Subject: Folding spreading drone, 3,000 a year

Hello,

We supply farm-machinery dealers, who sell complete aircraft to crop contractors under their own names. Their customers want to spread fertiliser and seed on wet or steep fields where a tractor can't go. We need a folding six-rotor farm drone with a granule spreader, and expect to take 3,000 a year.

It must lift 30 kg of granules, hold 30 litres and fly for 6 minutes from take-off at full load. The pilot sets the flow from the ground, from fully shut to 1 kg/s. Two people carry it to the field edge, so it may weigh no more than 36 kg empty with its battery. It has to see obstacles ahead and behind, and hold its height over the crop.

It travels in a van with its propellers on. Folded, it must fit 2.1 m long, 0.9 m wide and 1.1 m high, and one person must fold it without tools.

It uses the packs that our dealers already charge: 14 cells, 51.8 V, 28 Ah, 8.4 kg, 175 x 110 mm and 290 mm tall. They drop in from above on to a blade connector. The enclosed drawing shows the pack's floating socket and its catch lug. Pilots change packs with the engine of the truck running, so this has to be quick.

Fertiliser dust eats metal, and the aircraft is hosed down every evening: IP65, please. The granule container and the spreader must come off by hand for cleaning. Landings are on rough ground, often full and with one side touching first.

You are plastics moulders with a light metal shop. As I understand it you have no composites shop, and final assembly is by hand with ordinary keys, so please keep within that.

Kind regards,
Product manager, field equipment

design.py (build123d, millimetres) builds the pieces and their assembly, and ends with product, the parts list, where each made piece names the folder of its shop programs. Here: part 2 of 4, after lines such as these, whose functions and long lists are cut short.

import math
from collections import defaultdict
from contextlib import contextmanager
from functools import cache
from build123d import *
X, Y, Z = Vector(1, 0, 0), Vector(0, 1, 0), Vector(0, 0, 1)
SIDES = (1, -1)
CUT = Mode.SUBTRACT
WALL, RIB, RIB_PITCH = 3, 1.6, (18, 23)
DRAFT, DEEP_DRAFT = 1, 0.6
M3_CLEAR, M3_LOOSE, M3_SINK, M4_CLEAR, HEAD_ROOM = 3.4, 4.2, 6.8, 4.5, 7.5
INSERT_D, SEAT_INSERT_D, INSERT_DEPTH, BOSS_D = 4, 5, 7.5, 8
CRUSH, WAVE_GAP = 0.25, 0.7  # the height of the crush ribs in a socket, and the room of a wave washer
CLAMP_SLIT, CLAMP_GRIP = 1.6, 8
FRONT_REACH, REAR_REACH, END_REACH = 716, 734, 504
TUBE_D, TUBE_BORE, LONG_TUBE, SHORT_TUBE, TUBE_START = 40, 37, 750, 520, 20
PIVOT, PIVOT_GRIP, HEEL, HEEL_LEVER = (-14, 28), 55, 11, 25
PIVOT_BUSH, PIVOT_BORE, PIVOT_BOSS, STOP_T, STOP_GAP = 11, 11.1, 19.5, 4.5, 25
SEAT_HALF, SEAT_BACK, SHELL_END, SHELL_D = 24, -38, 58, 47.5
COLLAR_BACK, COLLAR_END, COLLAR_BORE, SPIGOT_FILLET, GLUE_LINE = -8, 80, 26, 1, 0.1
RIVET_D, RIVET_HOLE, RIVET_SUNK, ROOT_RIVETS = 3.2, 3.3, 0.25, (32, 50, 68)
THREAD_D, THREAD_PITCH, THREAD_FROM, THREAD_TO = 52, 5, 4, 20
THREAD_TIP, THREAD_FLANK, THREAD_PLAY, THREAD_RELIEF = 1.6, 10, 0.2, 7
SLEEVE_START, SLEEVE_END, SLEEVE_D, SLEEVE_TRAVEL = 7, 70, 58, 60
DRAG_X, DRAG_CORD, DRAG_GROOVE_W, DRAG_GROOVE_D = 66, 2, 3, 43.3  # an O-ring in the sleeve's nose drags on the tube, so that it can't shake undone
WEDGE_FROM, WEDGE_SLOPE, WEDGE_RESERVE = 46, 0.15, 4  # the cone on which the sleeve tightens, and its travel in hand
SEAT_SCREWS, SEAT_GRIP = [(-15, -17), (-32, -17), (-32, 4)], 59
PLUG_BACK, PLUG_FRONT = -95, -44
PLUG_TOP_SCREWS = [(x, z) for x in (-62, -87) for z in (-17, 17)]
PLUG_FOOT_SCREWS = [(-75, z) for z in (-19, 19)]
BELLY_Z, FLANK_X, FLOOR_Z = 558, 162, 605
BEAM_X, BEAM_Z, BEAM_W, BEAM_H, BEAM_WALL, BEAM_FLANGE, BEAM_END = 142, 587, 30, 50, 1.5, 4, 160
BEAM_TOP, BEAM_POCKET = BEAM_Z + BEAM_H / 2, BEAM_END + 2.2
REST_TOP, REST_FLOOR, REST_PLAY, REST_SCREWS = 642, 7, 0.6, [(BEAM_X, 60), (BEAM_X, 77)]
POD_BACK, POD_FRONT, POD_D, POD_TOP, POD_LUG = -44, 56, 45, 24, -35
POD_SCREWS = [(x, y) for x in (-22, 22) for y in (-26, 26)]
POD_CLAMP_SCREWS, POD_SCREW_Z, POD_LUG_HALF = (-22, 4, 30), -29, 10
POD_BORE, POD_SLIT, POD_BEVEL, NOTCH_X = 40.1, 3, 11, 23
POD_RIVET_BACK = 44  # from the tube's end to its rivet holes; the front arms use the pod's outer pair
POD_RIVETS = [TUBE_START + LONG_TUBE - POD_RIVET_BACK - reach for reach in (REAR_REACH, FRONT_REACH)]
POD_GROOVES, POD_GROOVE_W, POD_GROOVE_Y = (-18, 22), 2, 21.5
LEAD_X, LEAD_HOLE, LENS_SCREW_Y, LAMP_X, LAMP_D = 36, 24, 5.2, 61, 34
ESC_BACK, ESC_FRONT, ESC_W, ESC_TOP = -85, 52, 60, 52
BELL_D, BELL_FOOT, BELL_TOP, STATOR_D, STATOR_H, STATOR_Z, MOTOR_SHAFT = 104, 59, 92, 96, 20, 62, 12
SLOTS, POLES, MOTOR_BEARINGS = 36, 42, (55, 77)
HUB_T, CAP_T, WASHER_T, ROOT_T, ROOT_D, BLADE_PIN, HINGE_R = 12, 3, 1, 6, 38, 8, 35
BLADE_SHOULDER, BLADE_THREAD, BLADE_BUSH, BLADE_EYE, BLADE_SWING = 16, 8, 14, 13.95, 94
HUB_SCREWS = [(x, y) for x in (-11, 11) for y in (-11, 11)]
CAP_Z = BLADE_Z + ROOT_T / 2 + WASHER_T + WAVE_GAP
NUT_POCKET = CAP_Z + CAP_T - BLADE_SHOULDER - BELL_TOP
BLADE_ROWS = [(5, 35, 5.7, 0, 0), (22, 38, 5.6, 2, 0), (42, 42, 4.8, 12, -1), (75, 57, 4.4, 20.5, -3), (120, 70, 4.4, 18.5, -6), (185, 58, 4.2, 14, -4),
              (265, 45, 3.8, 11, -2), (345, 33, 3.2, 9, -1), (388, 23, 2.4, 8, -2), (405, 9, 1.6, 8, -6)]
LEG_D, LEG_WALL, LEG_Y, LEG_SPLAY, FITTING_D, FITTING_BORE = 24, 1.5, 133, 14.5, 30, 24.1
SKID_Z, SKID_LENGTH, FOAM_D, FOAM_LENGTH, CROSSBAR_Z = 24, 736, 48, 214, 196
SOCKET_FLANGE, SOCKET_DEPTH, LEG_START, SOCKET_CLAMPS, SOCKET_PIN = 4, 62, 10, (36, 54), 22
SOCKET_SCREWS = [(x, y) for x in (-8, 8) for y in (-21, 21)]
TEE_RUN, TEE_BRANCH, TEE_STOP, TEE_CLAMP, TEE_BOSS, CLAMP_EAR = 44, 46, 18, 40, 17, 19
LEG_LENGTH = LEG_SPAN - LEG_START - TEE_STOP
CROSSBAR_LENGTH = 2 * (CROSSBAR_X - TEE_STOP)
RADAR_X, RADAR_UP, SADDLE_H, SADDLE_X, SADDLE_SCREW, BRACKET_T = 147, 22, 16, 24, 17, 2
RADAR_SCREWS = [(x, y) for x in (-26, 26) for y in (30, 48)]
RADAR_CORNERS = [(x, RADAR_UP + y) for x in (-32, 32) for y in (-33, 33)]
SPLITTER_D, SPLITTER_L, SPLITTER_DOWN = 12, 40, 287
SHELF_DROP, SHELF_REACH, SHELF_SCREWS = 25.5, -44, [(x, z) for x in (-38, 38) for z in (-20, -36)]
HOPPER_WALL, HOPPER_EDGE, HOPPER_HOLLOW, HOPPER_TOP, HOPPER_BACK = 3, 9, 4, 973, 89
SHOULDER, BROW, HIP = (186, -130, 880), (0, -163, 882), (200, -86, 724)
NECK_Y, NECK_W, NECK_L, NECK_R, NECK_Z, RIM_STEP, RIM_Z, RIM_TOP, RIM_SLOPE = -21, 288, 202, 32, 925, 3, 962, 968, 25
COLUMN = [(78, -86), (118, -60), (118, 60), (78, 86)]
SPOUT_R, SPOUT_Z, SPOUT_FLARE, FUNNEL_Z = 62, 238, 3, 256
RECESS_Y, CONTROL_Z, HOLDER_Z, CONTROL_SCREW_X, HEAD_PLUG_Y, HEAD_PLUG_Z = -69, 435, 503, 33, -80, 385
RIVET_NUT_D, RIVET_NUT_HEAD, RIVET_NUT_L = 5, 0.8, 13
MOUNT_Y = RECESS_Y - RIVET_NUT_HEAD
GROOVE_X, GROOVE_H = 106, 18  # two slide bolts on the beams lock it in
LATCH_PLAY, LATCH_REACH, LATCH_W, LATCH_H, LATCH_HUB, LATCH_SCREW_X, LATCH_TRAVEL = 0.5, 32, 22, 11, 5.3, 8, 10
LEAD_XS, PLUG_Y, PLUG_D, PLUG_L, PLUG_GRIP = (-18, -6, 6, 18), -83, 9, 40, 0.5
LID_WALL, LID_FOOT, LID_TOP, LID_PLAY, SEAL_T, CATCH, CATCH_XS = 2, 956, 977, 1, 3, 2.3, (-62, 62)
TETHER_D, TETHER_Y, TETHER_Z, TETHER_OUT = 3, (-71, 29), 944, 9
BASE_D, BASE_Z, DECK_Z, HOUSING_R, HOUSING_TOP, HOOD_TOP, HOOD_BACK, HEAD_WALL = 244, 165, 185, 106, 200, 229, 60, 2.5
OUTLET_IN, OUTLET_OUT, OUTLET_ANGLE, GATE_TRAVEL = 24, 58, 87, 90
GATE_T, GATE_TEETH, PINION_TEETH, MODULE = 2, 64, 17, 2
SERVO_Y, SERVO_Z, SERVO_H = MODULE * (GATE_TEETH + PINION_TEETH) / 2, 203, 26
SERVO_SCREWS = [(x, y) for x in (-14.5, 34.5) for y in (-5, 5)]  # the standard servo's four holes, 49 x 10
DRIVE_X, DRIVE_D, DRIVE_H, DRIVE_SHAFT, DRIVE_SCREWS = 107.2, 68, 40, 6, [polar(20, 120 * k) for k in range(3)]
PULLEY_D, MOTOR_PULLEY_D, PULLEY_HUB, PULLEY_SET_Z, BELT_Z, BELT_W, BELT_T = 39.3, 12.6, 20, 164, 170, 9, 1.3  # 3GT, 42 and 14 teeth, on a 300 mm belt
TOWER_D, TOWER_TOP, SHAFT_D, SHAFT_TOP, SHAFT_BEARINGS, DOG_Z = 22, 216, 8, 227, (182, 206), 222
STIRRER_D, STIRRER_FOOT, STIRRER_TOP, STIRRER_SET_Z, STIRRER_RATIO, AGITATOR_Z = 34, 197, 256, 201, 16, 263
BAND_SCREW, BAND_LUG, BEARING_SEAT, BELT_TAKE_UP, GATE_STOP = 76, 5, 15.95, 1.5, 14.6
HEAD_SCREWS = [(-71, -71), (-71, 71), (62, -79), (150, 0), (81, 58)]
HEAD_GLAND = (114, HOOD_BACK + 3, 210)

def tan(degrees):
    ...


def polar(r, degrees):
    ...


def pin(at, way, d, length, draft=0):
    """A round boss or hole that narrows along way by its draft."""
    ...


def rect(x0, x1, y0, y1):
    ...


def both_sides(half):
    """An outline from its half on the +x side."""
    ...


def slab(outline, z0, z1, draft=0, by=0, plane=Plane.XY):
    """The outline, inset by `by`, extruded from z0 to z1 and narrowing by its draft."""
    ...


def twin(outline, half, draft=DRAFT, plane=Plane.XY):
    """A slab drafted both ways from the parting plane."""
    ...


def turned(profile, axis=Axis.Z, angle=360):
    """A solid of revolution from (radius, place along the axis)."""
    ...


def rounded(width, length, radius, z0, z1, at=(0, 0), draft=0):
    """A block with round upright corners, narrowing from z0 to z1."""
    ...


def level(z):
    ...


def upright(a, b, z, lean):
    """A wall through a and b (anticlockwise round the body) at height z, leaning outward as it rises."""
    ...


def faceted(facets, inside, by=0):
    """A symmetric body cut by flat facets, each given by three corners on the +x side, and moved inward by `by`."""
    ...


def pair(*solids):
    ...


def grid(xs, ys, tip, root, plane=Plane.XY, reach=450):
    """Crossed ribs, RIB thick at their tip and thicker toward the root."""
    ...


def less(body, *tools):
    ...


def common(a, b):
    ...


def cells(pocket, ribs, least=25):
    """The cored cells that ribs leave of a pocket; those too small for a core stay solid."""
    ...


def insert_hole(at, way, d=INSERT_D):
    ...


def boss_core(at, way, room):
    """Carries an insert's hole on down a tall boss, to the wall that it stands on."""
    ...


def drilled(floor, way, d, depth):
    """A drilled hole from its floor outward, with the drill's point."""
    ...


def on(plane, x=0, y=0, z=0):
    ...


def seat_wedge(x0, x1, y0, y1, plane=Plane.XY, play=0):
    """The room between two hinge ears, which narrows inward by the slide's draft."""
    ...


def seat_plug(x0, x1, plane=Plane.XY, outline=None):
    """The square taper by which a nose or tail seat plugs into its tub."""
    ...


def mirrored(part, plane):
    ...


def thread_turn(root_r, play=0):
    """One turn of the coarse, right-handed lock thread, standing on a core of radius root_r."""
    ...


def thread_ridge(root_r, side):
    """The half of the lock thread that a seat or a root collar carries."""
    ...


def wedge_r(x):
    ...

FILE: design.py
def half_shell():
    """The trough in which the open arm lies, with its half of the thread."""
    shell = turned([(0, COLLAR_BACK - 3), (SHELL_D / 2, COLLAR_BACK - 3), (SHELL_D / 2, WEDGE_FROM), (wedge_r(SHELL_END), SHELL_END), (0, SHELL_END)], Axis.X)
    return [shell.split(Plane.XZ.offset(0.3), Keep.TOP), *thread_ridge(SHELL_D / 2 - 0.5, -1)]


def trough(half):
    r = TUBE_D / 2 + 0.05
    end = Plane((COLLAR_BACK - 0.2, -r, 0), z_dir=(1, tan(DRAFT), 0))
    rooms = [pin((-12, 0, 0), X, 2 * r, 80), slab(rect(-0.3, 13, -half, half), -12, 70, plane=Plane.YZ)]
    return [room.split(end, Keep.TOP) for room in rooms]


def corner_pocket(side, by=0):
    return less(slab(rect(-9.3, -2.6, -21.6, -8), side * 30, side * 7, DRAFT, by), pin((-20, 0, 0), X, SHELL_D + 0.6 + 2 * by, 40))


def seat_relief():
    """Draft on a seat's front face, and pockets in the corners between its square block and the round trough."""
    return [*map(corner_pocket, SIDES), less(slab([(0, 0), (1, 0), (1, -30), (-30 * tan(DRAFT), -30)], -SEAT_HALF - 0.1, SEAT_HALF + 0.1), pin((-5, 0, 0), X, SHELL_D, 10))]


def shell_blend():
    """Runs the half shell into the face of the seat's block."""
    r, half = SHELL_D / 2, SEAT_HALF - 0.1
    blend = turned([(r - 1, -1), (r + 2.6, -1), (r + 2.6, -0.5), (r + 0.8, 0.6), (r - 0.05, 2.8), (r - 1, 2.8)], Axis.X)
    return common(blend, slab(rect(-2, 4, -half, -0.3), -half, half))


def make_side_seat():
    inner = SEAT_HALF - 4.2
    with BuildPart() as seat:
        add([seat_wedge(SEAT_BACK, 0, -SEAT_HALF, 11), *half_shell()])
        add(slab([(SEAT_BACK - 1, -30), (SEAT_BACK + 0.6, -30), (SEAT_BACK + 0.1, -0.6), (SEAT_BACK + 0.6, 28), (SEAT_BACK - 1, 28)], -30, 30), mode=CUT)
        add([*trough(SEAT_HALF + 1), *seat_relief()], mode=CUT)
        add(shell_blend())
        # Lead channel, between the rails that carry the inserts
        rails = [slab(rect(x - 4.2, x + 4.2, s * 15, s * 30), 30, -reach, DRAFT, -0.4, Plane.XZ) for x, reach in ((-15, -12.5), (-32, 9)) for s in SIDES]
        add(less(slab(rect(SEAT_BACK - 2, COLLAR_BACK - 3.5, -inner - 0.5, inner + 0.5), -12, inner + 1, DRAFT, plane=Plane.XZ), *rails), mode=CUT)
        add(slab(rect(-20, 0, -15, 15), -12, 14, DRAFT, plane=Plane.XZ), mode=CUT)
        add([insert_hole((x, y, s * SEAT_HALF), -Z * s, SEAT_INSERT_D) for x, y in SEAT_SCREWS for s in SIDES], mode=CUT)
        add([slab(rect(-34.2, -29.8, -12, -1), s * 25, s * 17, DRAFT) for s in SIDES], mode=CUT)
    return seat.part


STOP_X, STOP_END = PIVOT[0] - HEEL, PIVOT[1] + HEEL_LEVER
CHEEK = [(PLUG_FRONT, -4), (-0.3, -4), (-0.3, 33), (-7, 42), (STOP_X + 4, STOP_END), (STOP_X - 7, STOP_END), (PLUG_FRONT, 28)]


def make_end_seat():
    inner, face = SEAT_HALF - 4.2, PIVOT_GRIP / 2
    with BuildPart() as seat:
        add([seat_plug(PLUG_BACK, 0), *half_shell()])
        add([slab(CHEEK, s * 19, s * (face + 4), DRAFT) for s in SIDES])
        add(slab([(-0.55, -0.3), (1, -0.3), (1, 50), (-1.4, 50)], -40, 40), mode=CUT)
        add(slab([(PLUG_BACK - 1, -30), (PLUG_BACK + 0.6, -30), (PLUG_BACK + 0.1, -0.6), (PLUG_BACK + 0.6, 28), (PLUG_BACK - 1, 28)], -30, 30), mode=CUT)
        for s in SIDES:
            ring = pin((*PIVOT, s * 24), Z * s, 24.5, 10, DRAFT)
            add(cells(slab(CHEEK, s * (face + 5), s * (face - 1.3), DRAFT, 2), [ring, *grid((-33, -20), (9,), s * 34, s * 24)]), mode=CUT)
            add(pin((*PIVOT, s * face), Z * s, 19.5, 6, -DRAFT), mode=CUT)
        # The fork for the root collar, and the lead channel
        add([slab(rect(x, 5, -half, half), -y, -STOP_END - 1, -DEEP_DRAFT, plane=Plane.XZ) for x, y, half in ((COLLAR_BACK - 0.4, -0.3, 23.65), (PIVOT[0] - HEEL + 0.15, 12, 23.8))], mode=CUT)
        add([*trough(SEAT_HALF - 2), *seat_relief()], mode=CUT)
        add(shell_blend())
        posts = [pin((x, -25, z), Y, BOSS_D + 0.4, 11, DRAFT) for x, z in PLUG_TOP_SCREWS] + [pin((x, -25, z), Y, BOSS_D + 0.6, 55, 0.5) for x, z in PLUG_FOOT_SCREWS]
        add(less(slab(rect(PLUG_BACK - 2, COLLAR_BACK - 3.5, -inner - 1.5, inner + 1.5), -STOP_END - 1, inner + 0.4, DEEP_DRAFT, plane=Plane.XZ), *posts), mode=CUT)
        add([pin((x, -25, z), Y, 5, 38, 0.55) for x, z in PLUG_FOOT_SCREWS], mode=CUT)
        add(slab(rect(-20, 0, -15, 15), -14, 14, DRAFT, plane=Plane.XZ), mode=CUT)
        # Two walls, with the leads' way between them, stop the collar's heel when the arm hangs down
        add([slab(rect(STOP_X - STOP_T + 0.6, STOP_X - 0.25, s * STOP_GAP / 2, s * (23.3 + 1.4 * (y > 0))), -STOP_END + 0.2, -y, -DEEP_DRAFT, plane=Plane.XZ) for s in SIDES for y in (-2, 10)])
        add([slab(rect(STOP_X - STOP_T - 0.1, STOP_X + 0.5, s * (STOP_GAP / 2 - 0.7), s * 22), 0, 21.5, -DEEP_DRAFT, plane=Plane.XZ) for s in SIDES])
        add(pin((*PIVOT, -40), Z, PIVOT_BORE, 80), mode=CUT)
        add([insert_hole((x, -s * (SEAT_HALF + x * tan(DEEP_DRAFT) + 0.1), z), Y * s) for s, screws in ((1, PLUG_TOP_SCREWS), (-1, PLUG_FOOT_SCREWS)) for x, z in screws], mode=CUT)
    return seat.part


def spigot_bore(x):
    return COLLAR_BORE / 2 + 2.5 * (x - TUBE_START) / (COLLAR_END - TUBE_START)


def collar_blank():
    half, r, top, toe = SEAT_HALF - 0.45, TUBE_BORE / 2 - GLUE_LINE, PIVOT[1] + HEEL, PIVOT[0] + HEEL_LEVER
    lug = [(COLLAR_BACK, 0.3), (3, 0.3), (3, top - 5), (toe, top - 4), (toe, top), (PIVOT[0], top), (-18, 22), (COLLAR_BACK, 17.5)]
    pocket = [*lug[:2], (3, top), *lug[5:]]
    with BuildPart() as collar:
        with BuildSketch() as profile:
            Polygon((COLLAR_BACK, 0), (COLLAR_END, 0), (COLLAR_END, r - 0.8), (COLLAR_END - 2, r), (TUBE_START, r), (TUBE_START, TUBE_D / 2 - 0.05), (COLLAR_BACK, TUBE_D / 2), align=None)
            fillet(profile.vertices().sort_by_distance((TUBE_START, r))[0], SPIGOT_FILLET)
        revolve(axis=Axis.X)
        add([twin(lug, half, DEEP_DRAFT), *(pin((*PIVOT, 0), Z * s, PIVOT_BOSS, half, DEEP_DRAFT) for s in SIDES)])
        add([less(ridge, pin((TUBE_START - 0.2, 0, 0), X, 60, 10)) for ridge in thread_ridge(TUBE_D / 2 - 0.5, 1)])
        # Three ribs tie the thread's turns to the lug
        core = turned(rect(TUBE_D / 2 - 1, SHELL_D / 2 - 0.3, 2, TUBE_START - 0.4), Axis.X)
        add([common(core, rib) for rib in (twin(rect(0, TUBE_START, 15, 30), 1.5), twin(rect(0, TUBE_START, 4, 7), 30, DEEP_DRAFT))])
        # The bore opens toward both ends, and the lug is cored from above and below
        bore = [(COLLAR_BORE / 2 + 2.7, COLLAR_BACK - 0.1), (COLLAR_BORE / 2 + 2.3, TUBE_START - 4), *((spigot_bore(x), x) for x in (TUBE_START, COLLAR_END))]
        add(turned([(0, COLLAR_BACK - 0.1), *bore, (0, COLLAR_END)], Axis.X), mode=CUT)
        for s in SIDES:
            add(cells(slab(pocket, s * 25, s * 1.5, DEEP_DRAFT, 3.2), [pin((-30, 0, 0), X, TUBE_D - 1, 60), pin((*PIVOT, 0), Z * s, PIVOT_BOSS - 2, 30, DEEP_DRAFT)], 90), mode=CUT)
            add(pin((*PIVOT, 0), Z * s, PIVOT_BUSH - 0.7, 30, -0.52), mode=CUT)
    return collar.part


def make_root_collar():
    with BuildPart() as collar:
        add(collar_blank())
        with Locations(PIVOT):
            Hole(PIVOT_BUSH / 2 + 0.025)  # reamed
        with Locations(*((x, 0) for x in ROOT_RIVETS)):
            Hole(RIVET_HOLE / 2)
    return collar.part


def sleeve_blank():
    """Its cone rides up the half shell's, and so draws its nose and the tube down into the trough."""
    r, cone = SLEEVE_D / 2, [(x, wedge_r(x)) for x in (WEDGE_FROM - 1, SHELL_END + WEDGE_RESERVE)]
    with BuildPart() as sleeve:
        with BuildSketch():
            Polygon((SLEEVE_START, SHELL_D / 2 + 0.53), *cone, (SHELL_END + WEDGE_RESERVE + 1, TUBE_D / 2 + 0.17), (SLEEVE_END, TUBE_D / 2 + 0.1),
                    (SLEEVE_END, 23.5), (SLEEVE_END - 3, 24.7), (46, r - 1.8), (34, r - 0.8), (SLEEVE_START + 4, r), (SLEEVE_START + 3, r + 1.2), (SLEEVE_START, r + 1.3), align=None)
        revolve(axis=Axis.X)
        grip = slab(rect(24.5, r + 1, -1.6, 1.6), SLEEVE_START + 3, 38, DRAFT, plane=Plane.YZ)
        add([less(grip, pin((0, 0, 0), X, THREAD_D + 1, 50)).rotate(Axis.X, 20 * k) for k in range(18)])
    return sleeve.part


def make_lock_sleeve():
    groove = thread_turn(SHELL_D / 2 - 0.5, THREAD_PLAY)
    with BuildPart() as sleeve:
        add(sleeve_blank())
        add(pin((THREAD_TO + 1, 0, 0), X, THREAD_D + 2 * THREAD_PLAY + 0.2, THREAD_RELIEF), mode=CUT)  # run-out for the threading tool
        add(pin((DRAG_X - DRAG_GROOVE_W / 2, 0, 0), X, DRAG_GROOVE_D, DRAG_GROOVE_W), mode=CUT)
        for k in range(5):
            add(groove.moved(Pos(k * THREAD_PITCH, 0, 0)), mode=CUT)
    return sleeve.part


def make_sleeve_ring():
    with BuildPart() as o_ring:
        Torus((TUBE_D + DRAG_CORD) / 2, DRAG_CORD / 2)
    return o_ring.part


def make_pivot_bush():  # takes the pivot screw's clamping force, and bears in both ears and the collar
    return ring(8.1, PIVOT_BUSH, PIVOT_GRIP)


def arm_tube(length, notch, pivot_way):
    """Bought cut and drilled in one jig, so that the rivets at its two ends set the motor upright."""
    r, sink = TUBE_D / 2, TUBE_D / 2 - RIVET_SUNK
    countersunk = turned([(0, 10), (RIVET_HOLE / 2, 10), (RIVET_HOLE / 2, sink - 0.78), (3, sink), (3, r + 1), (0, r + 1)])
    with BuildPart() as tube:
        with BuildSketch(Plane.YZ):
            Circle(r)
            Circle(TUBE_BORE / 2, mode=CUT)
        extrude(amount=length)
        chamfer(tube.edges().group_by(Axis.X)[0].sort_by(SortBy.RADIUS)[0], 0.6 * SPIGOT_FILLET)
        with BuildSketch():  # notch for the motor leads
            with Locations((length, 0)):
                SlotOverall(2 * notch, 20)
        extrude(amount=TUBE_D, mode=CUT)
        add([Plane((x - TUBE_START, 0, 0), z_dir=pivot_way * s) * countersunk for x in ROOT_RIVETS for s in SIDES], mode=CUT)
        add(pin((length - POD_RIVET_BACK, -TUBE_D, 0), Y, RIVET_HOLE, 2 * TUBE_D), mode=CUT)
    return tube.part


def make_long_arm_tube():
    return arm_tube(LONG_TUBE, TUBE_START + LONG_TUBE - FRONT_REACH - NOTCH_X, Z)


def make_short_arm_tube():
    return arm_tube(SHORT_TUBE, TUBE_START + SHORT_TUBE - END_REACH - NOTCH_X, Y)


# ---------------------------------------------------------------- motor pods and propellers

def pod_section(bridge=0):
    """The pod clamp's section: slit ring, two lugs and the deck for the speed controller. It is extruded with a bridge over the slit."""
    with BuildSketch(mode=Mode.PRIVATE) as section:
        Circle(POD_D / 2)
        Polygon(*rect(-ESC_W / 2, ESC_W / 2, POD_TOP - 3, POD_TOP), align=None)
        Polygon(*rect(-14, 14, 10, POD_TOP), align=None)
        Polygon(*rect(-POD_LUG_HALF, POD_LUG_HALF, POD_LUG - bridge, 0), align=None)
        fillet(section.vertices().filter_by(lambda v: v.Y > POD_LUG + 1), 0.8)
        Circle(POD_BORE / 2, mode=CUT)
        Polygon(*rect(-POD_SLIT / 2, POD_SLIT / 2, POD_LUG - 0.3, 0), align=None, mode=CUT)
    return section.sketch


def make_pod_clamp():
    with BuildPart() as clamp:
        extrude(Plane.YZ.offset(POD_BACK) * pod_section(), POD_FRONT - POD_BACK, X)
        add(slab([(POD_BACK - 1, POD_LUG + POD_BEVEL + 1), (POD_BACK - 1, POD_LUG - 1), (POD_BACK + POD_BEVEL + 1, POD_LUG - 1)], -12, 12, plane=Plane.XZ), mode=CUT)
        add([pin((LEAD_X, 0, POD_TOP), -Z, LEAD_HOLE, 12), *(pin((*p, POD_TOP), -Z, M3_CLEAR, 3) for p in POD_SCREWS)], mode=CUT)
        add([pin((x, -POD_D, 0), Y, RIVET_HOLE, 2 * POD_D) for x in POD_RIVETS], mode=CUT)
        add([slab(rect(x - POD_GROOVE_W / 2, x + POD_GROOVE_W / 2, s * POD_GROOVE_Y, s * POD_D), -10, 10) for x in POD_GROOVES for s in SIDES], mode=CUT)
        add([pin((x, 0, POD_SCREW_Z), Y * s, d, 10) for x in POD_CLAMP_SCREWS for s, d in ((-1, M4_CLEAR), (1, 4))], mode=CUT)
        add([pin((POD_FRONT, s * LENS_SCREW_Y, POD_SCREW_Z), -X, 3, 7) for s in SIDES], mode=CUT)
        add([pin((POD_FRONT, s * LENS_SCREW_Y, POD_SCREW_Z), -X, 2.5, 9) for s in SIDES], mode=CUT)
    return clamp.part


def make_lamp_lens():
    r, x = POD_D / 2, POD_FRONT
    with BuildPart() as lens:
        with BuildSketch():
            Polygon((x, r - 3), (x, r), (x + 10, r - 0.6), (x + 16, r - 6), (x + 16, 13), (x + 15, 12), (x + 16, 0), (x + 13.5, 0), (x + 12.8, 14.5),
                    (LAMP_X + 1.6, LAMP_D / 2 - 1), (LAMP_X + 1.6, LAMP_D / 2 + 0.1), (LAMP_X - 0.5, LAMP_D / 2 + 0.15), (LAMP_X - 2, r - 3.2), align=None)
        revolve(axis=Axis.X)
        add([slab(rect(r - 4.5, r + 1, -2, 2), x + 17, x + 9, 3, plane=Plane.YZ).rotate(Axis.X, 45 * k + 22.5) for k in range(8)], mode=CUT)
        tab = rect(-11.5, 11.5, POD_LUG - 2, -15)
        add(less(slab(tab, x, x + 10, DRAFT, plane=Plane.YZ), slab(rect(-9.5, 9.5, POD_LUG, 0), x + 11, x + 2.5, DRAFT, plane=Plane.YZ), pin((x, 0, 0), X, POD_D - 3, 12)))
        add([pin((x, s * LENS_SCREW_Y, POD_SCREW_Z), X, M3_CLEAR + 0.2, 4) for s in SIDES], mode=CUT)
    return lens.part


def make_lamp_board():
    with BuildPart() as board:
        Cylinder(LAMP_D / 2, 1.6, align=(Align.CENTER, Align.CENTER, Align.MIN))
    return board.part


PHASE_PINS = [(-34, y) for y in (-10, 0, 10)]


def make_speed_controller():
    middle, length = (ESC_BACK + ESC_FRONT) / 2, ESC_FRONT - ESC_BACK
    with BuildPart() as esc:
        add(rounded(length, ESC_W, 5, POD_TOP, ESC_TOP, (middle, 0)))
        chamfer(esc.edges().group_by(Axis.Z)[0], 1)
        add([slab(rect(x0, x1, -27, 27), ESC_TOP - 1, ESC_TOP + 5, 10) for x0, x1 in ((-84, -70), (-66, -57))])
        # The two cover screws on its tail, and the catches along its lower edge
        add([pin((-77, s * 20, ESC_TOP + 5), Z, 5.5, 1.6, 20) for s in SIDES])
        add([slab(rect(x - 6, x + 6, s * (ESC_W / 2 - 1.5), s * ESC_W), POD_TOP, POD_TOP + 3.5) for x in (-36, 8) for s in SIDES], mode=CUT)
        add([pin((*p, POD_TOP), Z, M3_CLEAR, 30) for p in POD_SCREWS] + [pin((*p, ESC_TOP), -Z, 4, 8) for p in PHASE_PINS], mode=CUT)
    return esc.part


def make_motor_base():
    low, high = MOTOR_BEARINGS
    with BuildPart() as base:
        add(turned([(12, ESC_TOP), (44, ESC_TOP), (46, ESC_TOP + 2), (16, ESC_TOP + 2), (16, high + 6), (12, high + 6), (12, high), (10.5, high), (10.5, low + 6), (12, low + 6)]))
        add([slab([(38, ESC_TOP + 1), (45, ESC_TOP + 1), (50, BELL_FOOT - 1), (38, BELL_FOOT - 1)], -1.2, 1.2, plane=Plane.XZ).rotate(Axis.Z, 15 * k) for k in range(24)])
        add(turned([(43, BELL_FOOT - 1.6), (50.5, BELL_FOOT - 1.6), (50.5, BELL_FOOT - 0.6), (43, BELL_FOOT - 0.6)]))
        add([pin((*p, ESC_TOP + 1), Z, 7, 8.5) for p in POD_SCREWS] + [pin((*p, ESC_TOP + 1), -Z, 4, 8) for p in PHASE_PINS])
        add([pin((*p, ESC_TOP), Z, 3, 10) for p in POD_SCREWS], mode=CUT)
    return base.part


def make_motor_stator():
    with BuildPart() as stator:
        with BuildSketch(Plane.XY.offset(STATOR_Z)):
            Circle(36)
            Circle(16, mode=CUT)
            with PolarLocations(26, 6):
                Circle(7.5, mode=CUT)
            with PolarLocations(0, SLOTS):
                tip = STATOR_D / 2 - 0.1
                Polygon((35, -1.5), (tip - 1.5, -1.5), (tip - 1.5, -3.2), (tip, -3.2), (tip, 3.2), (tip - 1.5, 3.2), (tip - 1.5, 1.5), (35, 1.5), align=None)
        extrude(amount=STATOR_H)
    return stator.part


def make_motor_winding():
    top = STATOR_Z + STATOR_H
    with BuildPart() as winding:
        coil = less(slab(rect(38, 46, -3.1, 3.1), STATOR_Z - 1.8, top + 1.8), slab(rect(30, 50, -1.5, 1.5), STATOR_Z, top))
        add([turned([(36, top + 0.3), (38.6, top + 0.3), (38.6, top + 2.2), (36, top + 2.2)]), *(coil.rotate(Axis.Z, 360 * k / SLOTS) for k in range(SLOTS))])
    return winding.part


def make_motor_rotor():  # bell, steel flux ring and shaft as one
    r = BELL_D / 2
    with BuildPart() as bell:
        add(turned([(0, ESC_TOP + 1), (MOTOR_SHAFT / 2, ESC_TOP + 1), (MOTOR_SHAFT / 2, 53.9), (7.5, 53.9), (7.5, 54.9), (MOTOR_SHAFT / 2 - 0.02, 54.9), (MOTOR_SHAFT / 2 - 0.02, 83.1), (7.5, 83.1), (7.5, 84.5), (20, 84.5), (21, BELL_TOP - 2),
                    (r - 2, 85.5), (r - 2, BELL_FOOT), (r, BELL_FOOT), (r, 62), (r - 0.5, 62.5), (r, 63), (r, 86), (r - 2, 88), (24, BELL_TOP), (0, BELL_TOP)]))
        add([slab([(29, -3), (44, -6), (44, 6), (29, 3)], 84, BELL_TOP).rotate(Axis.Z, 36 * k + 18) for k in range(10)], mode=CUT)
        add([slab(rect(r - 3, r + 1, -2.5, 2.5), 86.3, BELL_TOP).rotate(Axis.Z, 18 * k + 9) for k in range(20)], mode=CUT)  # notches round the bell's top edge
        add([pin((*p, BELL_TOP), -Z, 4, 8) for p in HUB_SCREWS], mode=CUT)
        add(pin((0, 0, BELL_TOP), Z, 9.9, 3))
    return bell.part


def make_motor_magnets():
    r = BELL_D / 2 - 2
    with BuildPart() as magnets:
        with BuildSketch(Plane.XY.offset(STATOR_Z)):
            Circle(r)
            Circle(STATOR_D / 2 + 0.4, mode=CUT)
            with PolarLocations(r - 1.4, POLES):
                Rectangle(2, 1, mode=CUT)
        extrude(amount=STATOR_H)
    return magnets.part


def ring(bore, outside, width):
    with BuildPart() as part:
        with BuildSketch():
            Circle(outside / 2)
            Circle(bore / 2, mode=CUT)
        extrude(amount=width)
    return part.part

def make_motor_bearing():  # 6901-2RS
    return ring(MOTOR_SHAFT, 24, 6)


def yoke_plan():
    with BuildSketch(mode=Mode.PRIVATE) as plan:
        Polygon(*both_sides([(14, -18), (HINGE_R + 11, -11), (HINGE_R + 11, 11), (14, 18)]), align=None)
        fillet(plan.vertices(), 9)
    return plan.sketch


def make_propeller_hub():
    with BuildPart() as hub:
        extrude(yoke_plan(), 3.5, Z, taper=3)
        add([pin((s * HINGE_R, 0, 1), Z, 18, HUB_T - 1, 3) for s in SIDES] + [pin((*p, 1), Z, 10, CAP_Z - BELL_TOP - 1, 2) for p in HUB_SCREWS])
        add(pair(*(slab([(14, s * 7.8), (14, s * 11.8), (HINGE_R - 5, s * 5.6), (HINGE_R - 5, s * 1.6)], 1, HUB_T - 0.5, 2) for s in SIDES)))  # ribs against the blades' pull
        add([pin((0, 0, 0), Z, 10, 25), *(pin((*p, 0), Z, M4_CLEAR, 25) for p in HUB_SCREWS), *(pin((s * HINGE_R, 0, 0), Z, BLADE_PIN, 25) for s in SIDES)], mode=CUT)
        add([slab(hexagon(10.2), NUT_POCKET, -1, -2, plane=Plane((s * HINGE_R, 0, 0))) for s in SIDES], mode=CUT)  # pockets for the M6 lock nuts
    return hub.part


def make_hub_plate():
    with BuildPart() as plate:
        extrude(yoke_plan(), CAP_T, Z)
        add([pin((0, 0, 0), Z, 12, 5), *(pin((*p, 0), Z, M4_CLEAR, 5) for p in HUB_SCREWS), *(pin((s * HINGE_R, 0, 0), Z, BLADE_PIN + 0.2, 5) for s in SIDES)], mode=CUT)
    return plate.part


def chord_point(row, along, side=0):
    """A point of a blade's section, `along` its chord from the leading edge: on the camber line, the back (1) or the face (-1)."""
    x, chord, thick, pitch, sweep = row
    half = (thick - 0.9) * 1.3 * math.sqrt(max(along, 0)) * (1 - along) + 0.45 * min(1, math.sqrt(max(along, 0) / 0.04))
    u, v = chord * (0.5 - along), chord * 0.14 * along * (1 - along) * min(1, pitch / 6) + side * half
    c, s = polar(1, pitch)
    return Vector(x, sweep + u * c - v * s, u * s + v * c)


def blade(eye):
    stations = (1, 0.8, 0.6, 0.4, 0.25, 0.12, 0.04)
    sections = []
    for row in BLADE_ROWS:
        points = [*(chord_point(row, t, 1) for t in stations), chord_point(row, 0), *(chord_point(row, t, -1) for t in reversed(stations))]
        steps = [0, 2, 4, 6, 7.5, 8.9, 9.9, 10.7, 11.5, 12.5, 13.9, 15.4, 17.4, 19.4, 21.4]
        sections.append(Wire([Edge.make_spline(points, parameters=steps), Edge.make_line(points[-1], points[0])]))
    r, h = ROOT_D / 2, ROOT_T / 2
    with BuildPart() as part:
        add(Solid.make_loft(sections))
        add(turned([(0, -h), (r - 0.08, -h), (r, 0), (r - 0.08, h), (0, h)]).rotate(Axis.Z, 180))
        Hole(eye / 2)
    return part.part


def make_blade_ccw():
    return blade(BLADE_EYE)


def make_blade_cw():
    return mirrored(make_blade_ccw(), Plane.XZ)


def make_blade_washer():
    return ring(BLADE_PIN + 0.2, 20, WASHER_T)


def make_blade_bush():
    return ring(BLADE_PIN + 0.04, BLADE_BUSH, ROOT_T)


def make_blade_spring():
    return ring(8.4, 16, 0.5)


def make_blade_bolt():
    """Its shoulder is borne by plate and hub, and the lock nut is tightened against it; a wave washer gives the blade its friction."""
    r, end = BLADE_PIN / 2 - 0.02, BLADE_SHOULDER + BLADE_THREAD
    with BuildPart() as bolt:
        add(turned([(0, 3), (6, 3), (6.5, 2.5), (6.5, 0), (r, 0), (r, -BLADE_SHOULDER), (3, -BLADE_SHOULDER), (3, -end), (0, -end)]))
        add(slab([polar(2.3, 60 * k) for k in range(6)], 3, 0.5), mode=CUT)
    return bolt.part


# ---------------------------------------------------------------- landing gear and radars

LEG_PLANE = Plane((0, 0, 0), x_dir=(1, 0, tan(LEG_SPLAY)), z_dir=(tan(LEG_SPLAY), 0, -1))


def clamp_ear(plane, side, along):
    """A screw lug beside a slit tube that lies along the plane's z."""
    at = on(plane, side * CLAMP_EAR, 0, along)
    web = [on(plane, side * x, 0, along + z) for x, z in rect(12.5, CLAMP_EAR, -4.4, 4.4)]
    return [twin([(p.X, p.Z) for p in web], CLAMP_GRIP / 2, plane=Plane.XZ), *(pin(at, Y * s, 9.5, CLAMP_GRIP / 2, DRAFT) for s in SIDES)]


def drafted_bore(at, way, depth):
    """A cored bore that leaves stock for the drill."""
    return pin(at, way, FITTING_BORE - 0.1 - 2 * depth * tan(0.55), depth + 5, -0.55)


def socket_blank():
    stop = on(LEG_PLANE, z=LEG_START)
    with BuildPart() as socket:
        add(pin(on(LEG_PLANE, z=-6), LEG_PLANE.z_dir, FITTING_D + 2, SOCKET_DEPTH + 6, 0.85))
        add(twin([(-19, 0), (20, 0), (19.5, -20), (-6, -36)], 1.5, plane=Plane.XZ))
        split(bisect_by=Plane.XY.offset(-1), keep=Keep.BOTTOM)
        add(twin(rect(-19.5, 20.5, -SOCKET_FLANGE - 0.18, 1), 27, 0.55, Plane.XZ).split(Plane.XY, Keep.BOTTOM))
        add([part for along in SOCKET_CLAMPS for part in clamp_ear(LEG_PLANE, 1, along)])
        add(pin(on(LEG_PLANE, z=SOCKET_PIN), -Y, 8, FITTING_D / 2 + 2, DRAFT))
        add([drafted_bore(stop, LEG_PLANE.z_dir, SOCKET_DEPTH - LEG_START), pin(stop, -LEG_PLANE.z_dir, LEG_D - 3, 20, -DRAFT)], mode=CUT)
        add(slab(rect(5, 30, -CLAMP_SLIT / 2, CLAMP_SLIT / 2), 28, 70, -0.5, plane=LEG_PLANE), mode=CUT)
        add([pin(on(LEG_PLANE, CLAMP_EAR, 0, along) - Y * 6, Y, M3_CLEAR, 12) for along in SOCKET_CLAMPS] + [pin(on(LEG_PLANE, z=SOCKET_PIN), -Y, M3_CLEAR, 20)], mode=CUT)
    return socket.part


def make_leg_socket():
    with BuildPart() as socket:
        add(socket_blank())
        add(drilled(on(LEG_PLANE, z=LEG_START), LEG_PLANE.z_dir, FITTING_BORE, 70), mode=CUT)
        add([pin((*p, 0), -Z, M4_CLEAR, SOCKET_FLANGE + 1) for p in SOCKET_SCREWS], mode=CUT)
    return socket.part


def branch_plane(rise):
    return Plane((0, 0, 0), x_dir=(-tan(rise), 0, 1), z_dir=(1, 0, tan(rise)))


def run_core(rise, side):
    """One half of a tee's run as cored: its slide draws square to the branch, and the drill takes the rest."""
    way = branch_plane(rise).x_dir * side
    if not rise:
        return drafted_bore((0, 0, 0), way, TEE_RUN / 2)
    return common(pin(-Z * 30, Z, LEG_D - 0.3, 60), pin(Z * side * TEE_RUN / 2 + way * 10, -way, LEG_D - 1, 62, DRAFT))


def tee_blank(rise):
    """A tee whose run lies along z, pinned by a cross screw; its slit branch clamps a tube's end."""
    branch = branch_plane(rise)
    with BuildPart() as part:
        Cylinder(FITTING_D / 2 + 0.3, TEE_RUN, rotation=(0, 0, 180))
        add(pin((0, 0, 0), branch.z_dir, FITTING_D - 0.4, TEE_BRANCH))
        add([*clamp_ear(branch, 1, TEE_CLAMP), *clamp_ear(branch, -1, TEE_CLAMP), *(pin((0, 0, 0), Y * s, 9, TEE_BOSS, DRAFT) for s in SIDES)])
        add([run_core(rise, s) for s in SIDES], mode=CUT)
        add([drafted_bore(on(branch, z=TEE_STOP), branch.z_dir, TEE_BRANCH - TEE_STOP), pin(on(branch, z=TEE_STOP), -branch.z_dir, LEG_D - 3, TEE_STOP - 3, DRAFT)], mode=CUT)
        add(slab(rect(-30, 30, -CLAMP_SLIT / 2, CLAMP_SLIT / 2), 25, 50, -0.5, plane=branch), mode=CUT)
        add([pin(-Y * 20, Y, M3_CLEAR, 40), *(pin(on(branch, s * CLAMP_EAR, 0, TEE_CLAMP) - Y * 6, Y, M3_CLEAR, 12) for s in SIDES)], mode=CUT)
    return part.part


def tee(rise):
    branch = branch_plane(rise)
    with BuildPart() as part:
        add(tee_blank(rise))
        Hole(FITTING_BORE / 2)
        add(drilled(on(branch, z=TEE_STOP), branch.z_dir, FITTING_BORE, 40), mode=CUT)
    return part.part


def make_skid_tee():
    return tee(0)


def make_crossbar_tee():
    return tee(LEG_SPLAY)


LEG_HOLES = [(SOCKET_PIN - LEG_START, 3), ((BELLY_Z - CROSSBAR_Z) / math.cos(math.radians(LEG_SPLAY)) - LEG_START, M3_CLEAR)]
SKID_HOLES = [(SKID_LENGTH / 2 + s * LEG_Y, M3_CLEAR) for s in SIDES]


def gear_tube(length, holes=()):
    with BuildPart() as tube:
        add(ring(LEG_D - 2 * LEG_WALL, LEG_D, length))
        for z, d in holes:
            add(pin((0, LEG_D, z), -Y, d, LEG_D * (1 if d == 3 else 2)), mode=CUT)
    return tube.part


def make_leg():
    return gear_tube(LEG_LENGTH, LEG_HOLES)


def make_crossbar():
    return gear_tube(CROSSBAR_LENGTH)


def make_skid():
    return gear_tube(SKID_LENGTH, SKID_HOLES)


def make_skid_sleeve():
    with BuildPart() as sleeve:
        add(ring(LEG_D - 1.5, FOAM_D, FOAM_LENGTH))
        fillet(sleeve.edges().filter_by(GeomType.CIRCLE).sort_by(SortBy.RADIUS)[-2:], 5)
    return sleeve.part


def make_radar_saddle():
    with BuildPart() as saddle:
        add(rounded(11, 2 * SADDLE_SCREW + 10, 4, 0.4, SADDLE_H, draft=DRAFT))
        add(pin(-X * 10, X, LEG_D, 20), mode=CUT)
        add([pin((0, s * SADDLE_SCREW, SADDLE_H), -Z, M4_CLEAR, 20, -DEEP_DRAFT) for s in SIDES], mode=CUT)
        add([slab(rect(-3.2, 3.2, s * 6.5, s * 12.6), SADDLE_H, 12.3, DRAFT) for s in SIDES], mode=CUT)
    return saddle.part


def bracket_plan(foot):
    with BuildSketch(mode=Mode.PRIVATE) as plan:
        Polygon(*both_sides([(45, foot), (45, 60), (28, 60), (22, 54)]), align=None)
        fillet(plan.vertices().filter_by(lambda v: v.Y > foot + 1), 6)
        with Locations(*RADAR_SCREWS):
            Circle(M3_CLEAR / 2, mode=CUT)
        with GridLocations(2 * SADDLE_X, 2 * SADDLE_SCREW, 2, 2):
            Circle(M4_CLEAR / 2, mode=CUT)
        with Locations(*((s * 38, y) for s in SIDES for y in (0, 46))):
            SlotOverall(9, 4.5, rotation=90, mode=CUT)
    return plan.sketch


def make_front_radar_bracket():
    with BuildPart() as bracket:
        extrude(Plane.XY.offset(SADDLE_H) * bracket_plan(-25), BRACKET_T, Z)
    return bracket.part


def make_rear_radar_bracket():
    r, t, y = BRACKET_T, BRACKET_T, -SHELF_DROP
    with BuildPart() as bracket:
        extrude(Plane.XY.offset(SADDLE_H) * bracket_plan(y + r), t, Z)
        bend = less(pin((-45, y + r, SADDLE_H - r), X, 2 * (r + t), 90), pin((-45, y + r, SADDLE_H - r), X, 2 * r, 90))
        add(common(bend, slab(rect(-50, 50, y - 5, y + r), SADDLE_H - r, SADDLE_H + 5)))
        add(slab(rect(-45, 45, y - t, y), SHELF_REACH, SADDLE_H - r))
        add([pin((x, y, z), -Y, M3_CLEAR, t) for x, z in SHELF_SCREWS], mode=CUT)
    return bracket.part


def make_obstacle_radar():
    back = SADDLE_H + BRACKET_T
    flange = back + 16
    with BuildPart() as radar:
        add(rounded(70, 72, 8, back + 7, back + 33, (0, RADAR_UP)))
        fillet(radar.edges().group_by(Axis.Z)[-1], 3)
        # The cover is relieved at its corners for the four screws that close the case
        add([pin((*p, flange), Z, 9, 20) for p in RADAR_CORNERS], mode=CUT)
        add(rounded(74, 76, 5, back + 12, flange, (0, RADAR_UP)))
        add([pin((*p, flange), Z, 5.5, 3) for p in RADAR_CORNERS])
        add([slab(hexagon(2.5), 3, 1, plane=Plane((*p, flange))) for p in RADAR_CORNERS], mode=CUT)
        add([*(pin((*p, back), Z, 7, 8) for p in RADAR_SCREWS), pin((0, RADAR_UP + 30, back + 13), Y, 9, 16)])
        add([pin((*p, back), Z, 3, 8) for p in RADAR_SCREWS], mode=CUT)
    return radar.part


def make_radar_splitter():
    r, h = SPLITTER_D / 2, SPLITTER_L / 2
    with BuildPart() as splitter:
        add(turned([(0, -h), (3, -h), (r, -h + 9), (r, h - 1), (r - 1, h), (0, h)]))
    return splitter.part


def make_cable_tie():
    with BuildPart() as tie:
        with BuildSketch():
            for more, mode in ((1, Mode.ADD), (0, CUT)):
                r, big, apart = SPLITTER_D / 2 + more, LEG_D / 2 + more, (LEG_D + SPLITTER_D) / 2
                c, s = polar(1, math.degrees(math.asin((big - r) / apart)))
                Circle(r, mode=mode)
                with Locations((0, apart)):
                    Circle(big, mode=mode)
                Polygon(*both_sides([(r * c, -r * s), (big * c, apart - big * s)]), align=None, mode=mode)
        extrude(amount=2, both=True)
    return tie.part


def make_height_radar():
    top = -SHELF_DROP - BRACKET_T
    with BuildPart() as radar:
        add(slab(rect(-52, 52, top - 21, top), SHELF_REACH, SADDLE_H))
        fillet(radar.edges().filter_by(Axis.Y), 6)
        # The seam between case and cover
        with BuildSketch(Plane((0, top - 13, (SHELF_REACH + SADDLE_H) / 2), x_dir=X, z_dir=Y)):
            RectangleRounded(106, SADDLE_H - SHELF_REACH + 2, 7)
            RectangleRounded(103, SADDLE_H - SHELF_REACH - 1, 5.5, mode=CUT)
        extrude(amount=0.6, mode=CUT)
        add([pin((x, top, z), -Y, 3, 8) for x, z in SHELF_SCREWS], mode=CUT)
    return radar.part


# ---------------------------------------------------------------- hopper

def eased(body, by):
    return body.fillet(HOPPER_EDGE - by * 1.27, body.edges())


def hopper_neck(by):
    """The filling mouth, with the bead under which the lid catches."""
    low, high = RIM_Z + by * tan(45 - RIM_SLOPE / 2), RIM_TOP - by * tan(17.5)
    bead = [neck_block(-by, low, high), neck_block(-by, high, high + 6, 35), neck_block(-by, low, low - 3, 90 - RIM_SLOPE)]
    neck = neck_block(-RIM_STEP - by, NECK_Z - 20, HOPPER_TOP + 20 - by).fuse(*bead).solid()
    return neck.fillet(1.5 + by, sharp_edges(neck, True))


@cache
def hopper_form(by):
    """The hopper as it leaves the mould, both ends still closed, or the room `by` inside its skin."""
    back, under, waist = (SHOULDER[0], HOPPER_BACK, SHOULDER[2]), (0, -166, 778), (158, -80, REST_TOP)
    facets = [((0, -142, NECK_Z), BROW, SHOULDER), (BROW, SHOULDER, under), (SHOULDER, (92, -148, 764), HIP), (SHOULDER, back, HIP), (SHOULDER, back, (NECK_W / 2 + 4, 0, NECK_Z)),
              (HIP, (HIP[0], 0, HIP[2]), waist), (under, waist, (0, *waist[1:])), upright((1, HOPPER_BACK), (0, HOPPER_BACK), 0, 0),
              ((0, HOPPER_BACK, 890), (1, HOPPER_BACK, 890), (0, NECK_Y + NECK_L / 2 + 4, NECK_Z)), level(REST_TOP), level(NECK_Z)]
    bin_ = eased(faceted(facets, (0, 0, 800), by), by)
    column = slab(both_sides(COLUMN), 200, REST_TOP + 40, by=by)
    column = column.fillet(12 - by, column.edges().filter_by(Axis.Z))
    r, foot = SPOUT_R - by, SPOUT_Z - 20 + by
    funnel = turned([(0, foot), (r + SPOUT_FLARE, foot), (r + SPOUT_FLARE, SPOUT_Z + 2 - by / 3), (r, SPOUT_Z + 6 - by * 0.4), (r, FUNNEL_Z + by * 0.55),
                     (r + 90, FUNNEL_Z + 56 + by * 0.55), (r + 90, 700), (0, 700)])
    panel = both_sides([(16, 322), (16, 398), (48, 398), (48, 562)])
    recess = slab(panel, -RECESS_Y - by, 95, -15, -by * 0.77, Plane.XZ)
    recess = recess.fillet(HOPPER_EDGE + 1 - by, sharp_edges(recess, True))
    recess = recess.fillet(HOPPER_HOLLOW + by, [edge for edge in sharp_edges(recess, False) if edge.center().Y > -90])
    chute = less(common(column, funnel), recess).solid()
    chute = chute.fillet(HOPPER_EDGE - 1 - by, [edge for edge in sharp_edges(chute, False) if FUNNEL_Z < edge.center().Z < REST_TOP])
    body = bin_.fuse(hopper_neck(by), chute).solid()
    body = body.fillet(HOPPER_HOLLOW + by, [edge for edge in sharp_edges(body, True) if FUNNEL_Z - 1 < edge.center().Z < RIM_Z - 9])
    return less(body.fuse(neck_lug(by)), *pair(latch_groove(by)), *neck_dents(by)).solid()


def latch_groove(by):
    floor, side = BEAM_TOP - LATCH_PLAY - by, COLUMN[1][0] - by + 0.05
    top = floor + GROOVE_H + 2 * by
    with BuildSketch(Plane.XZ, mode=Mode.PRIVATE) as section:
        Polygon((side + 5, floor - 8), (side, floor - 8), (side, floor), (GROOVE_X - by, floor), (GROOVE_X - by, top), (side, top), (side, top + 7 - by), (side + 5, top + 7 - by), align=None)
        fillet(section.vertices().group_by(Axis.X)[0], 3 + by)
        fillet(section.vertices().filter_by(lambda v: abs(v.X - side) < 0.01 and floor - 1 < v.Y < top + 1), 5 - by)
    return Solid.extrude(section.sketch.face().moved(Pos(0, -100, 0)), Y * 200)


def neck_dents(by):
    front = NECK_L / 2 - NECK_Y
    dents = [slab(rect(x - 12, x + 12, 937, 939), front - 0.5, front + 2, -35, plane=Plane.XZ) for x in CATCH_XS]
    return [dent.offset_3d([], 2 + by) for dent in dents]


def neck_lug(by):
    """The thumb presses on it while the fingers lift the lid's tab."""
    front = NECK_L / 2 - NECK_Y
    return slab(rect(-16, 16, 954, 966), front + 5 - by, front - 0.5 - by, -40, by * 0.47, Plane.XZ)


def sharp_edges(body, hollow):
    """The edges at which two faces meet in a hollow, or else in a ridge."""
    faces = defaultdict(list)
    for face in body.faces():
        for edge in face.edges():
            faces[edge].append(face.normal_at(edge @ 0.5))
    return [edge for edge, n in faces.items() if len(n) == 2 and n[0].get_angle(n[1]) > 25 and body.is_inside(edge @ 0.5 + (n[0] - n[1]).normalized() * 0.3) == hollow]


HOPPER_SCREWS = [(s * CONTROL_SCREW_X, RECESS_Y, z) for z in (CONTROL_Z, HOLDER_Z) for s in SIDES]
TETHER_HOLE, TETHER_EYE = (-NECK_W / 2, TETHER_Y[0], TETHER_Z), (-NECK_W / 2 - RIM_STEP - TETHER_OUT, TETHER_Y[1], LID_FOOT)


def make_hopper():
    with BuildPart() as hopper:
        add(hopper_form(0))
        add(hopper_form(HOPPER_WALL), mode=CUT)
        split(bisect_by=Plane.XY.offset(HOPPER_TOP), keep=Keep.BOTTOM)
        split(bisect_by=Plane.XY.offset(SPOUT_Z), keep=Keep.TOP)
        add([pin(TETHER_HOLE, X, M3_CLEAR, HOPPER_WALL + 1), *(pin(p, Y, RIVET_NUT_D + 0.1, HOPPER_WALL + 1) for p in HOPPER_SCREWS)], mode=CUT)
    return hopper.part


def neck_block(out, z0, z1, draft=0):
    return rounded(NECK_W + 2 * (RIM_STEP + out), NECK_L + 2 * (RIM_STEP + out), NECK_R + RIM_STEP + out, z0, z1, (0, NECK_Y), draft)


def lid_notch():
    front = NECK_Y - NECK_L / 2 - RIM_STEP
    return slab(rect(-38, 38, front - 20, front + 4), LID_FOOT - 1, LID_TOP - 5.8, 12)


def catch_windows(foot=RIM_Z):
    """Slots over the lid's catches, through which the mould forms their ledges."""
    rim = NECK_L / 2 + RIM_STEP
    return [slab(rect(x - 10.2, x + 10.2, NECK_Y + s * (rim + LID_PLAY + 0.5), NECK_Y + s * (rim - CATCH - 0.2)), foot - 0.1, LID_TOP + 1, -DRAFT) for x in CATCH_XS for s in SIDES]


def make_hopper_lid():
    front, back = (NECK_Y + s * (NECK_L / 2 + RIM_STEP) for s in (-1, 1))
    with BuildPart() as lid:
        add(neck_block(LID_PLAY + LID_WALL + 0.4, LID_FOOT, LID_TOP, DRAFT))
        fillet(lid.edges().group_by(Axis.Z)[-1], 2.5)
        add(neck_block(LID_PLAY + LID_WALL + 2, LID_FOOT, LID_FOOT + 2.5, DRAFT))
        # Thumb tab over a notch in the skirt
        add(slab(both_sides([(28, front - 12), (34, front - 1)]), LID_TOP - 6, LID_TOP - 3, DRAFT))
        add(lid_notch(), mode=CUT)
        add(neck_block(LID_PLAY + 0.4, LID_FOOT - 1, LID_TOP - LID_WALL, DRAFT), mode=CUT)
        # Catches under the bead; lifting the tab peels the front two off
        fall = CATCH * tan(RIM_SLOPE)
        for y, s in ((front, 1), (back, -1)):
            root = y - s * (LID_PLAY + 0.8)
            barb = [(root, LID_FOOT), (y + s * CATCH, RIM_Z - fall - 0.7), (y + s * CATCH, RIM_Z - fall), (y, RIM_Z), (root, RIM_Z)]
            add([slab(barb, x - 10, x + 10, plane=Plane.YZ) for x in CATCH_XS])
        add(catch_windows(), mode=CUT)
        # Eye for the tether
        add(pin(TETHER_EYE, Z, 12, 2.5, DRAFT))
        add(pin(TETHER_EYE, Z, M3_CLEAR, 3), mode=CUT)
    return lid.part


def make_lid_tether():  # knotted behind the neck's wall and over the lid's eye
    start, end = Vector(TETHER_HOLE) + X * (HOPPER_WALL + 2.9), Vector(TETHER_EYE) + Z * 5.4
    with BuildPart() as tether:
        with BuildLine() as path:
            FilletPolyline(start, (end.X, start.Y, start.Z), (end.X, end.Y, start.Z), end, radius=7)
        with BuildSketch(Plane(start, z_dir=X)):
            Circle(TETHER_D / 2)
        sweep(path=path.line)
        with Locations(start, end):
            Sphere(3.3)
    return tether.part


def make_rivet_nut():  # as set
    r, grip = RIVET_NUT_D / 2, HOPPER_WALL
    with BuildPart() as nut:
        add(turned([(0, RIVET_NUT_HEAD), (4.5, RIVET_NUT_HEAD), (4.5, 0), (r, 0), (r, -grip), (r + 1.5, -grip - 0.3), (r + 1.5, -grip - 1), (r, -grip - 1.6), (r, -RIVET_NUT_L), (0, -RIVET_NUT_L)]))
        add(pin((0, 0, RIVET_NUT_HEAD), -Z, 3, RIVET_NUT_L - 1), mode=CUT)
    return nut.part


def make_hopper_latch():
    """A slide bolt on two shoulder screws, whose spring washers keep it where it is pushed."""
    plan = rect(-LATCH_REACH, LATCH_REACH, -LATCH_W / 2, LATCH_W / 2)
    with BuildPart() as latch:
        add(slab(plan, 0, LATCH_H, DRAFT))
        add(less(slab(plan, LATCH_H, WALL, DRAFT, WALL), slab(rect(-24, 14, -6, 6), 0, LATCH_HUB, DRAFT)), mode=CUT)
        with BuildSketch(), Locations((-LATCH_TRAVEL / 2, 0)):
            SlotCenterToCenter(2 * LATCH_SCREW_X + LATCH_TRAVEL, 5.2)
        extrude(amount=LATCH_H, taper=-DEEP_DRAFT, mode=CUT)
    return latch.part


def make_latch_screw():
    shoulder = LATCH_HUB + WAVE_GAP
    with BuildPart() as screw:
        add(turned([(0, shoulder + 4), (4.1, shoulder + 4), (4.5, shoulder + 3.6), (4.5, shoulder), (2.48, shoulder), (2.48, 0), (2, 0), (2, -BEAM_FLANGE), (0, -BEAM_FLANGE)]))
        add(slab(hexagon(3), shoulder + 4, shoulder + 1.5), mode=CUT)
    return screw.part


def make_latch_spring():
    """Drawn as fitted: pressed from 1.3 mm to its room, it gives 24 N."""
    r, t = 5, 0.2
    with BuildPart() as spring:
        with BuildSketch(Plane.XZ):
            with BuildLine():
                bows = [ThreePointArc((-r, z), (0, z + WAVE_GAP - t), (r, z)) for z in (0, t)]
                for end in (0, 1):
                    Line(bows[0] @ end, bows[1] @ end)
            make_face()
        extrude(amount=r + 1, both=True)
        add(ring(5.3, 9.8, 1), mode=Mode.INTERSECT)
    return spring.part


def make_lid_seal():
    with BuildPart() as seal:
        add(neck_block(LID_PLAY + 0.6, 0, SEAL_T))
        add(neck_block(-8.5, 0, SEAL_T), mode=CUT)
    return seal.part


def make_plug_holder():
    with BuildPart() as holder:
        add(rounded(2 * CONTROL_SCREW_X + 10, 34, 6, 0, WALL, draft=DRAFT))
        add([slab(rect(-26, 26, y - 1.6, y + 1.6), 1, MOUNT_Y - PLUG_Y + 2, DRAFT) for y in (-10, 10)])
        add([pin((x, -20, MOUNT_Y - PLUG_Y), Y, PLUG_D - PLUG_GRIP, 40) for x in LEAD_XS], mode=CUT)
        add([pin((s * CONTROL_SCREW_X, 0, 0), Z, 3.9, WALL) for s in SIDES], mode=CUT)
    return holder.part


def make_inline_plug():  # plug and socket are drawn mated, as one
    r, h = PLUG_D / 2, PLUG_L / 2
    with BuildPart() as plug:
        add(turned([(0, -h), (2.8, -h), (r, -h + 6), (r, -4), (r + 1, -4), (r + 1, 4), (r, 4), (r, h - 6), (2.8, h), (0, h)]))
    return plug.part


def make_spreader_controller():
    mouth = (0, HEAD_PLUG_Z - CONTROL_Z, MOUNT_Y - HEAD_PLUG_Y)
    with BuildPart() as box:
        add(rounded(52, 44, 4, 0, 19))
        add([rounded(2 * CONTROL_SCREW_X + 10, 11, 5, 0, WALL), *(pin((x, y, 0), Z, 7, 20) for x in (-24, 24) for y in (-20, 20))])
        add([pin(mouth, Y, 13, 12), pin(mouth, Y, 7, 30)])  # its M12 socket on a moulded tail
        add([pin((s * CONTROL_SCREW_X, 0, 0), Z, 3.9, WALL) for s in SIDES], mode=CUT)
    return box.part


# ---------------------------------------------------------------- spreader

HOOD = [(78, -38), (140, -38), (156, -12), (156, 12), (140, HOOD_BACK), (88, HOOD_BACK), (48, 96), (-25, 96), (-25, 50), (30, 40), (52, 0)]


def outlet(middle):
    """One of the two sectors through which the granules fall: 40 cm2 together. The belt runs between their straight inner edges."""
    angles = [middle + OUTLET_ANGLE * (k / 8 - 0.5) for k in range(9)]
    return [*(polar(OUTLET_OUT, a) for a in angles), *(polar(OUTLET_IN / math.cos(math.radians(OUTLET_ANGLE / 2)), a) for a in angles[::-8])]


def head_block(z0, z1, by=0):
    return pin((0, 0, z0), Z * (z1 - z0), 2 * (HOUSING_R - by), abs(z1 - z0), DRAFT).fuse(slab(HOOD, z0, z1, DRAFT, by))


def make_spreader_base():
    with BuildPart() as base:
        add([pin((0, 0, BASE_Z), Z, BASE_D, HEAD_WALL, DRAFT), slab(HOOD, BASE_Z, BASE_Z + HEAD_WALL, DRAFT)])
        add(turned([(61.5, BASE_Z), (61.8, BASE_Z - 6), (63.7, BASE_Z - 6), (64, BASE_Z)]))
        add([slab(outlet(a), BASE_Z - 1, BASE_Z + 4, 3, -0.6) for a in (90, 270)], mode=CUT)
        add([pin((0, 0, BASE_Z), Z, PULLEY_HUB + 1, 4, -DRAFT), *(pin((*p, BASE_Z), Z, M3_CLEAR, 4) for p in HEAD_SCREWS)], mode=CUT)
    return base.part


def deck_blank():
    foot, under = BASE_Z + HEAD_WALL, DECK_Z - WALL
    with BuildPart() as deck:
        add(head_block(foot, DECK_Z, -0.3))
        chutes = [slab(outlet(a), foot - 1, DECK_Z, -DRAFT, -2.2) for a in (90, 270)]
        add(less(head_block(foot - 1, under, HEAD_WALL - 0.3), *chutes, *(pin((*p, foot - 1), Z, 11, 20, -DRAFT) for p in HEAD_SCREWS)), mode=CUT)
        add(pin((0, 0, DECK_Z), Z, TOWER_D, TOWER_TOP - DECK_Z, DEEP_DRAFT))
        add([pin((*polar(65, a), DECK_Z), Z, 4, 4, DRAFT) for a in (-GATE_STOP, 180 + GATE_STOP)])  # the gate's stops
        add([slab(outlet(a), DECK_Z + 1, foot - 1, -DRAFT) for a in (90, 270)], mode=CUT)
        add([pin((0, 0, SHAFT_BEARINGS[1]), Z * s, 14.2, 24, -DEEP_DRAFT) for s in SIDES], mode=CUT)
        add([pin((*p, foot), Z, M3_CLEAR + 0.6, 20, DRAFT) for p in HEAD_SCREWS], mode=CUT)
        with BuildSketch(Plane((DRIVE_X, 0, under))):  # slots in which the motor slides to tighten the belt
            SlotCenterToCenter(2 * BELT_TAKE_UP, 16.4)
            with Locations(*DRIVE_SCREWS):
                SlotCenterToCenter(2 * BELT_TAKE_UP, M3_CLEAR)
        extrude(amount=WALL, taper=-DRAFT, mode=CUT)
    return deck.part


def make_spreader_deck():
    low, high = SHAFT_BEARINGS
    with BuildPart() as deck:
        add(deck_blank())
        add([drilled((0, 0, low + 5), -Z, BEARING_SEAT, 5), drilled((0, 0, high), Z, BEARING_SEAT, 12)], mode=CUT)  # reamed seats for 688 bearings
        add(pin((-TOWER_D, 0, STIRRER_SET_Z), X, 3.1, 2 * TOWER_D), mode=CUT)  # for the stirrer gearbox's set screws
    return deck.part


@cache
def housing_form(by):
    drum = turned([(0, DECK_Z - by), (HOUSING_R - by, DECK_Z - by), (HOUSING_R - 0.25 - by, HOUSING_TOP - 2 - by), (78 - by * 0.6, HOUSING_TOP - by), (66 - by, 218 - by * 0.3),
                   (65.8 - by, HOOD_TOP + 0.6 - by), (0, HOOD_TOP + 0.6 - by)])
    return drum.fuse(slab(HOOD, DECK_Z - by, HOOD_TOP - by, DRAFT, by))


def make_spreader_housing():
    bore, r = OUTLET_OUT + 0.3, SPOUT_R
    gland = Vector(HEAD_GLAND)
    with BuildPart() as housing:
        add(housing_form(0))
        bosses = [pin((*p, DECK_Z), Z, 9, 50, -0.5) for p in HEAD_SCREWS] + [pin((x, SERVO_Y + y, SERVO_Z), Z, BOSS_D - 0.5, 30, -0.5) for x, y in SERVO_SCREWS]
        add(less(housing_form(HEAD_WALL), *bosses), mode=CUT)
        # The throat, with the flare for the band clamp
        add(turned([(0, DECK_Z + GATE_T + 0.4), (bore + 2.2, DECK_Z + GATE_T + 0.4), (r - 1, HOOD_TOP - 1), (r, HOOD_TOP - 1), (r, SPOUT_Z - 6), (r + SPOUT_FLARE, SPOUT_Z - 2),
                    (r + SPOUT_FLARE, SPOUT_Z - 0.15), (0, SPOUT_Z - 0.15)]))
        add(pin((0, 0, DECK_Z), Z, 2 * bore, 60, -DEEP_DRAFT), mode=CUT)
        add(pin(gland, -Y, 19, 5, -DRAFT))
        add(pin(gland, -Y, 12, 9), mode=CUT)
        seats = [(*p, DECK_Z) for p in HEAD_SCREWS] + [(x, SERVO_Y + y, SERVO_Z) for x, y in SERVO_SCREWS]
        add([insert_hole(p, Z) for p in seats] + [boss_core(p, Z, housing_form(HEAD_WALL)) for p in seats], mode=CUT)
    return housing.part
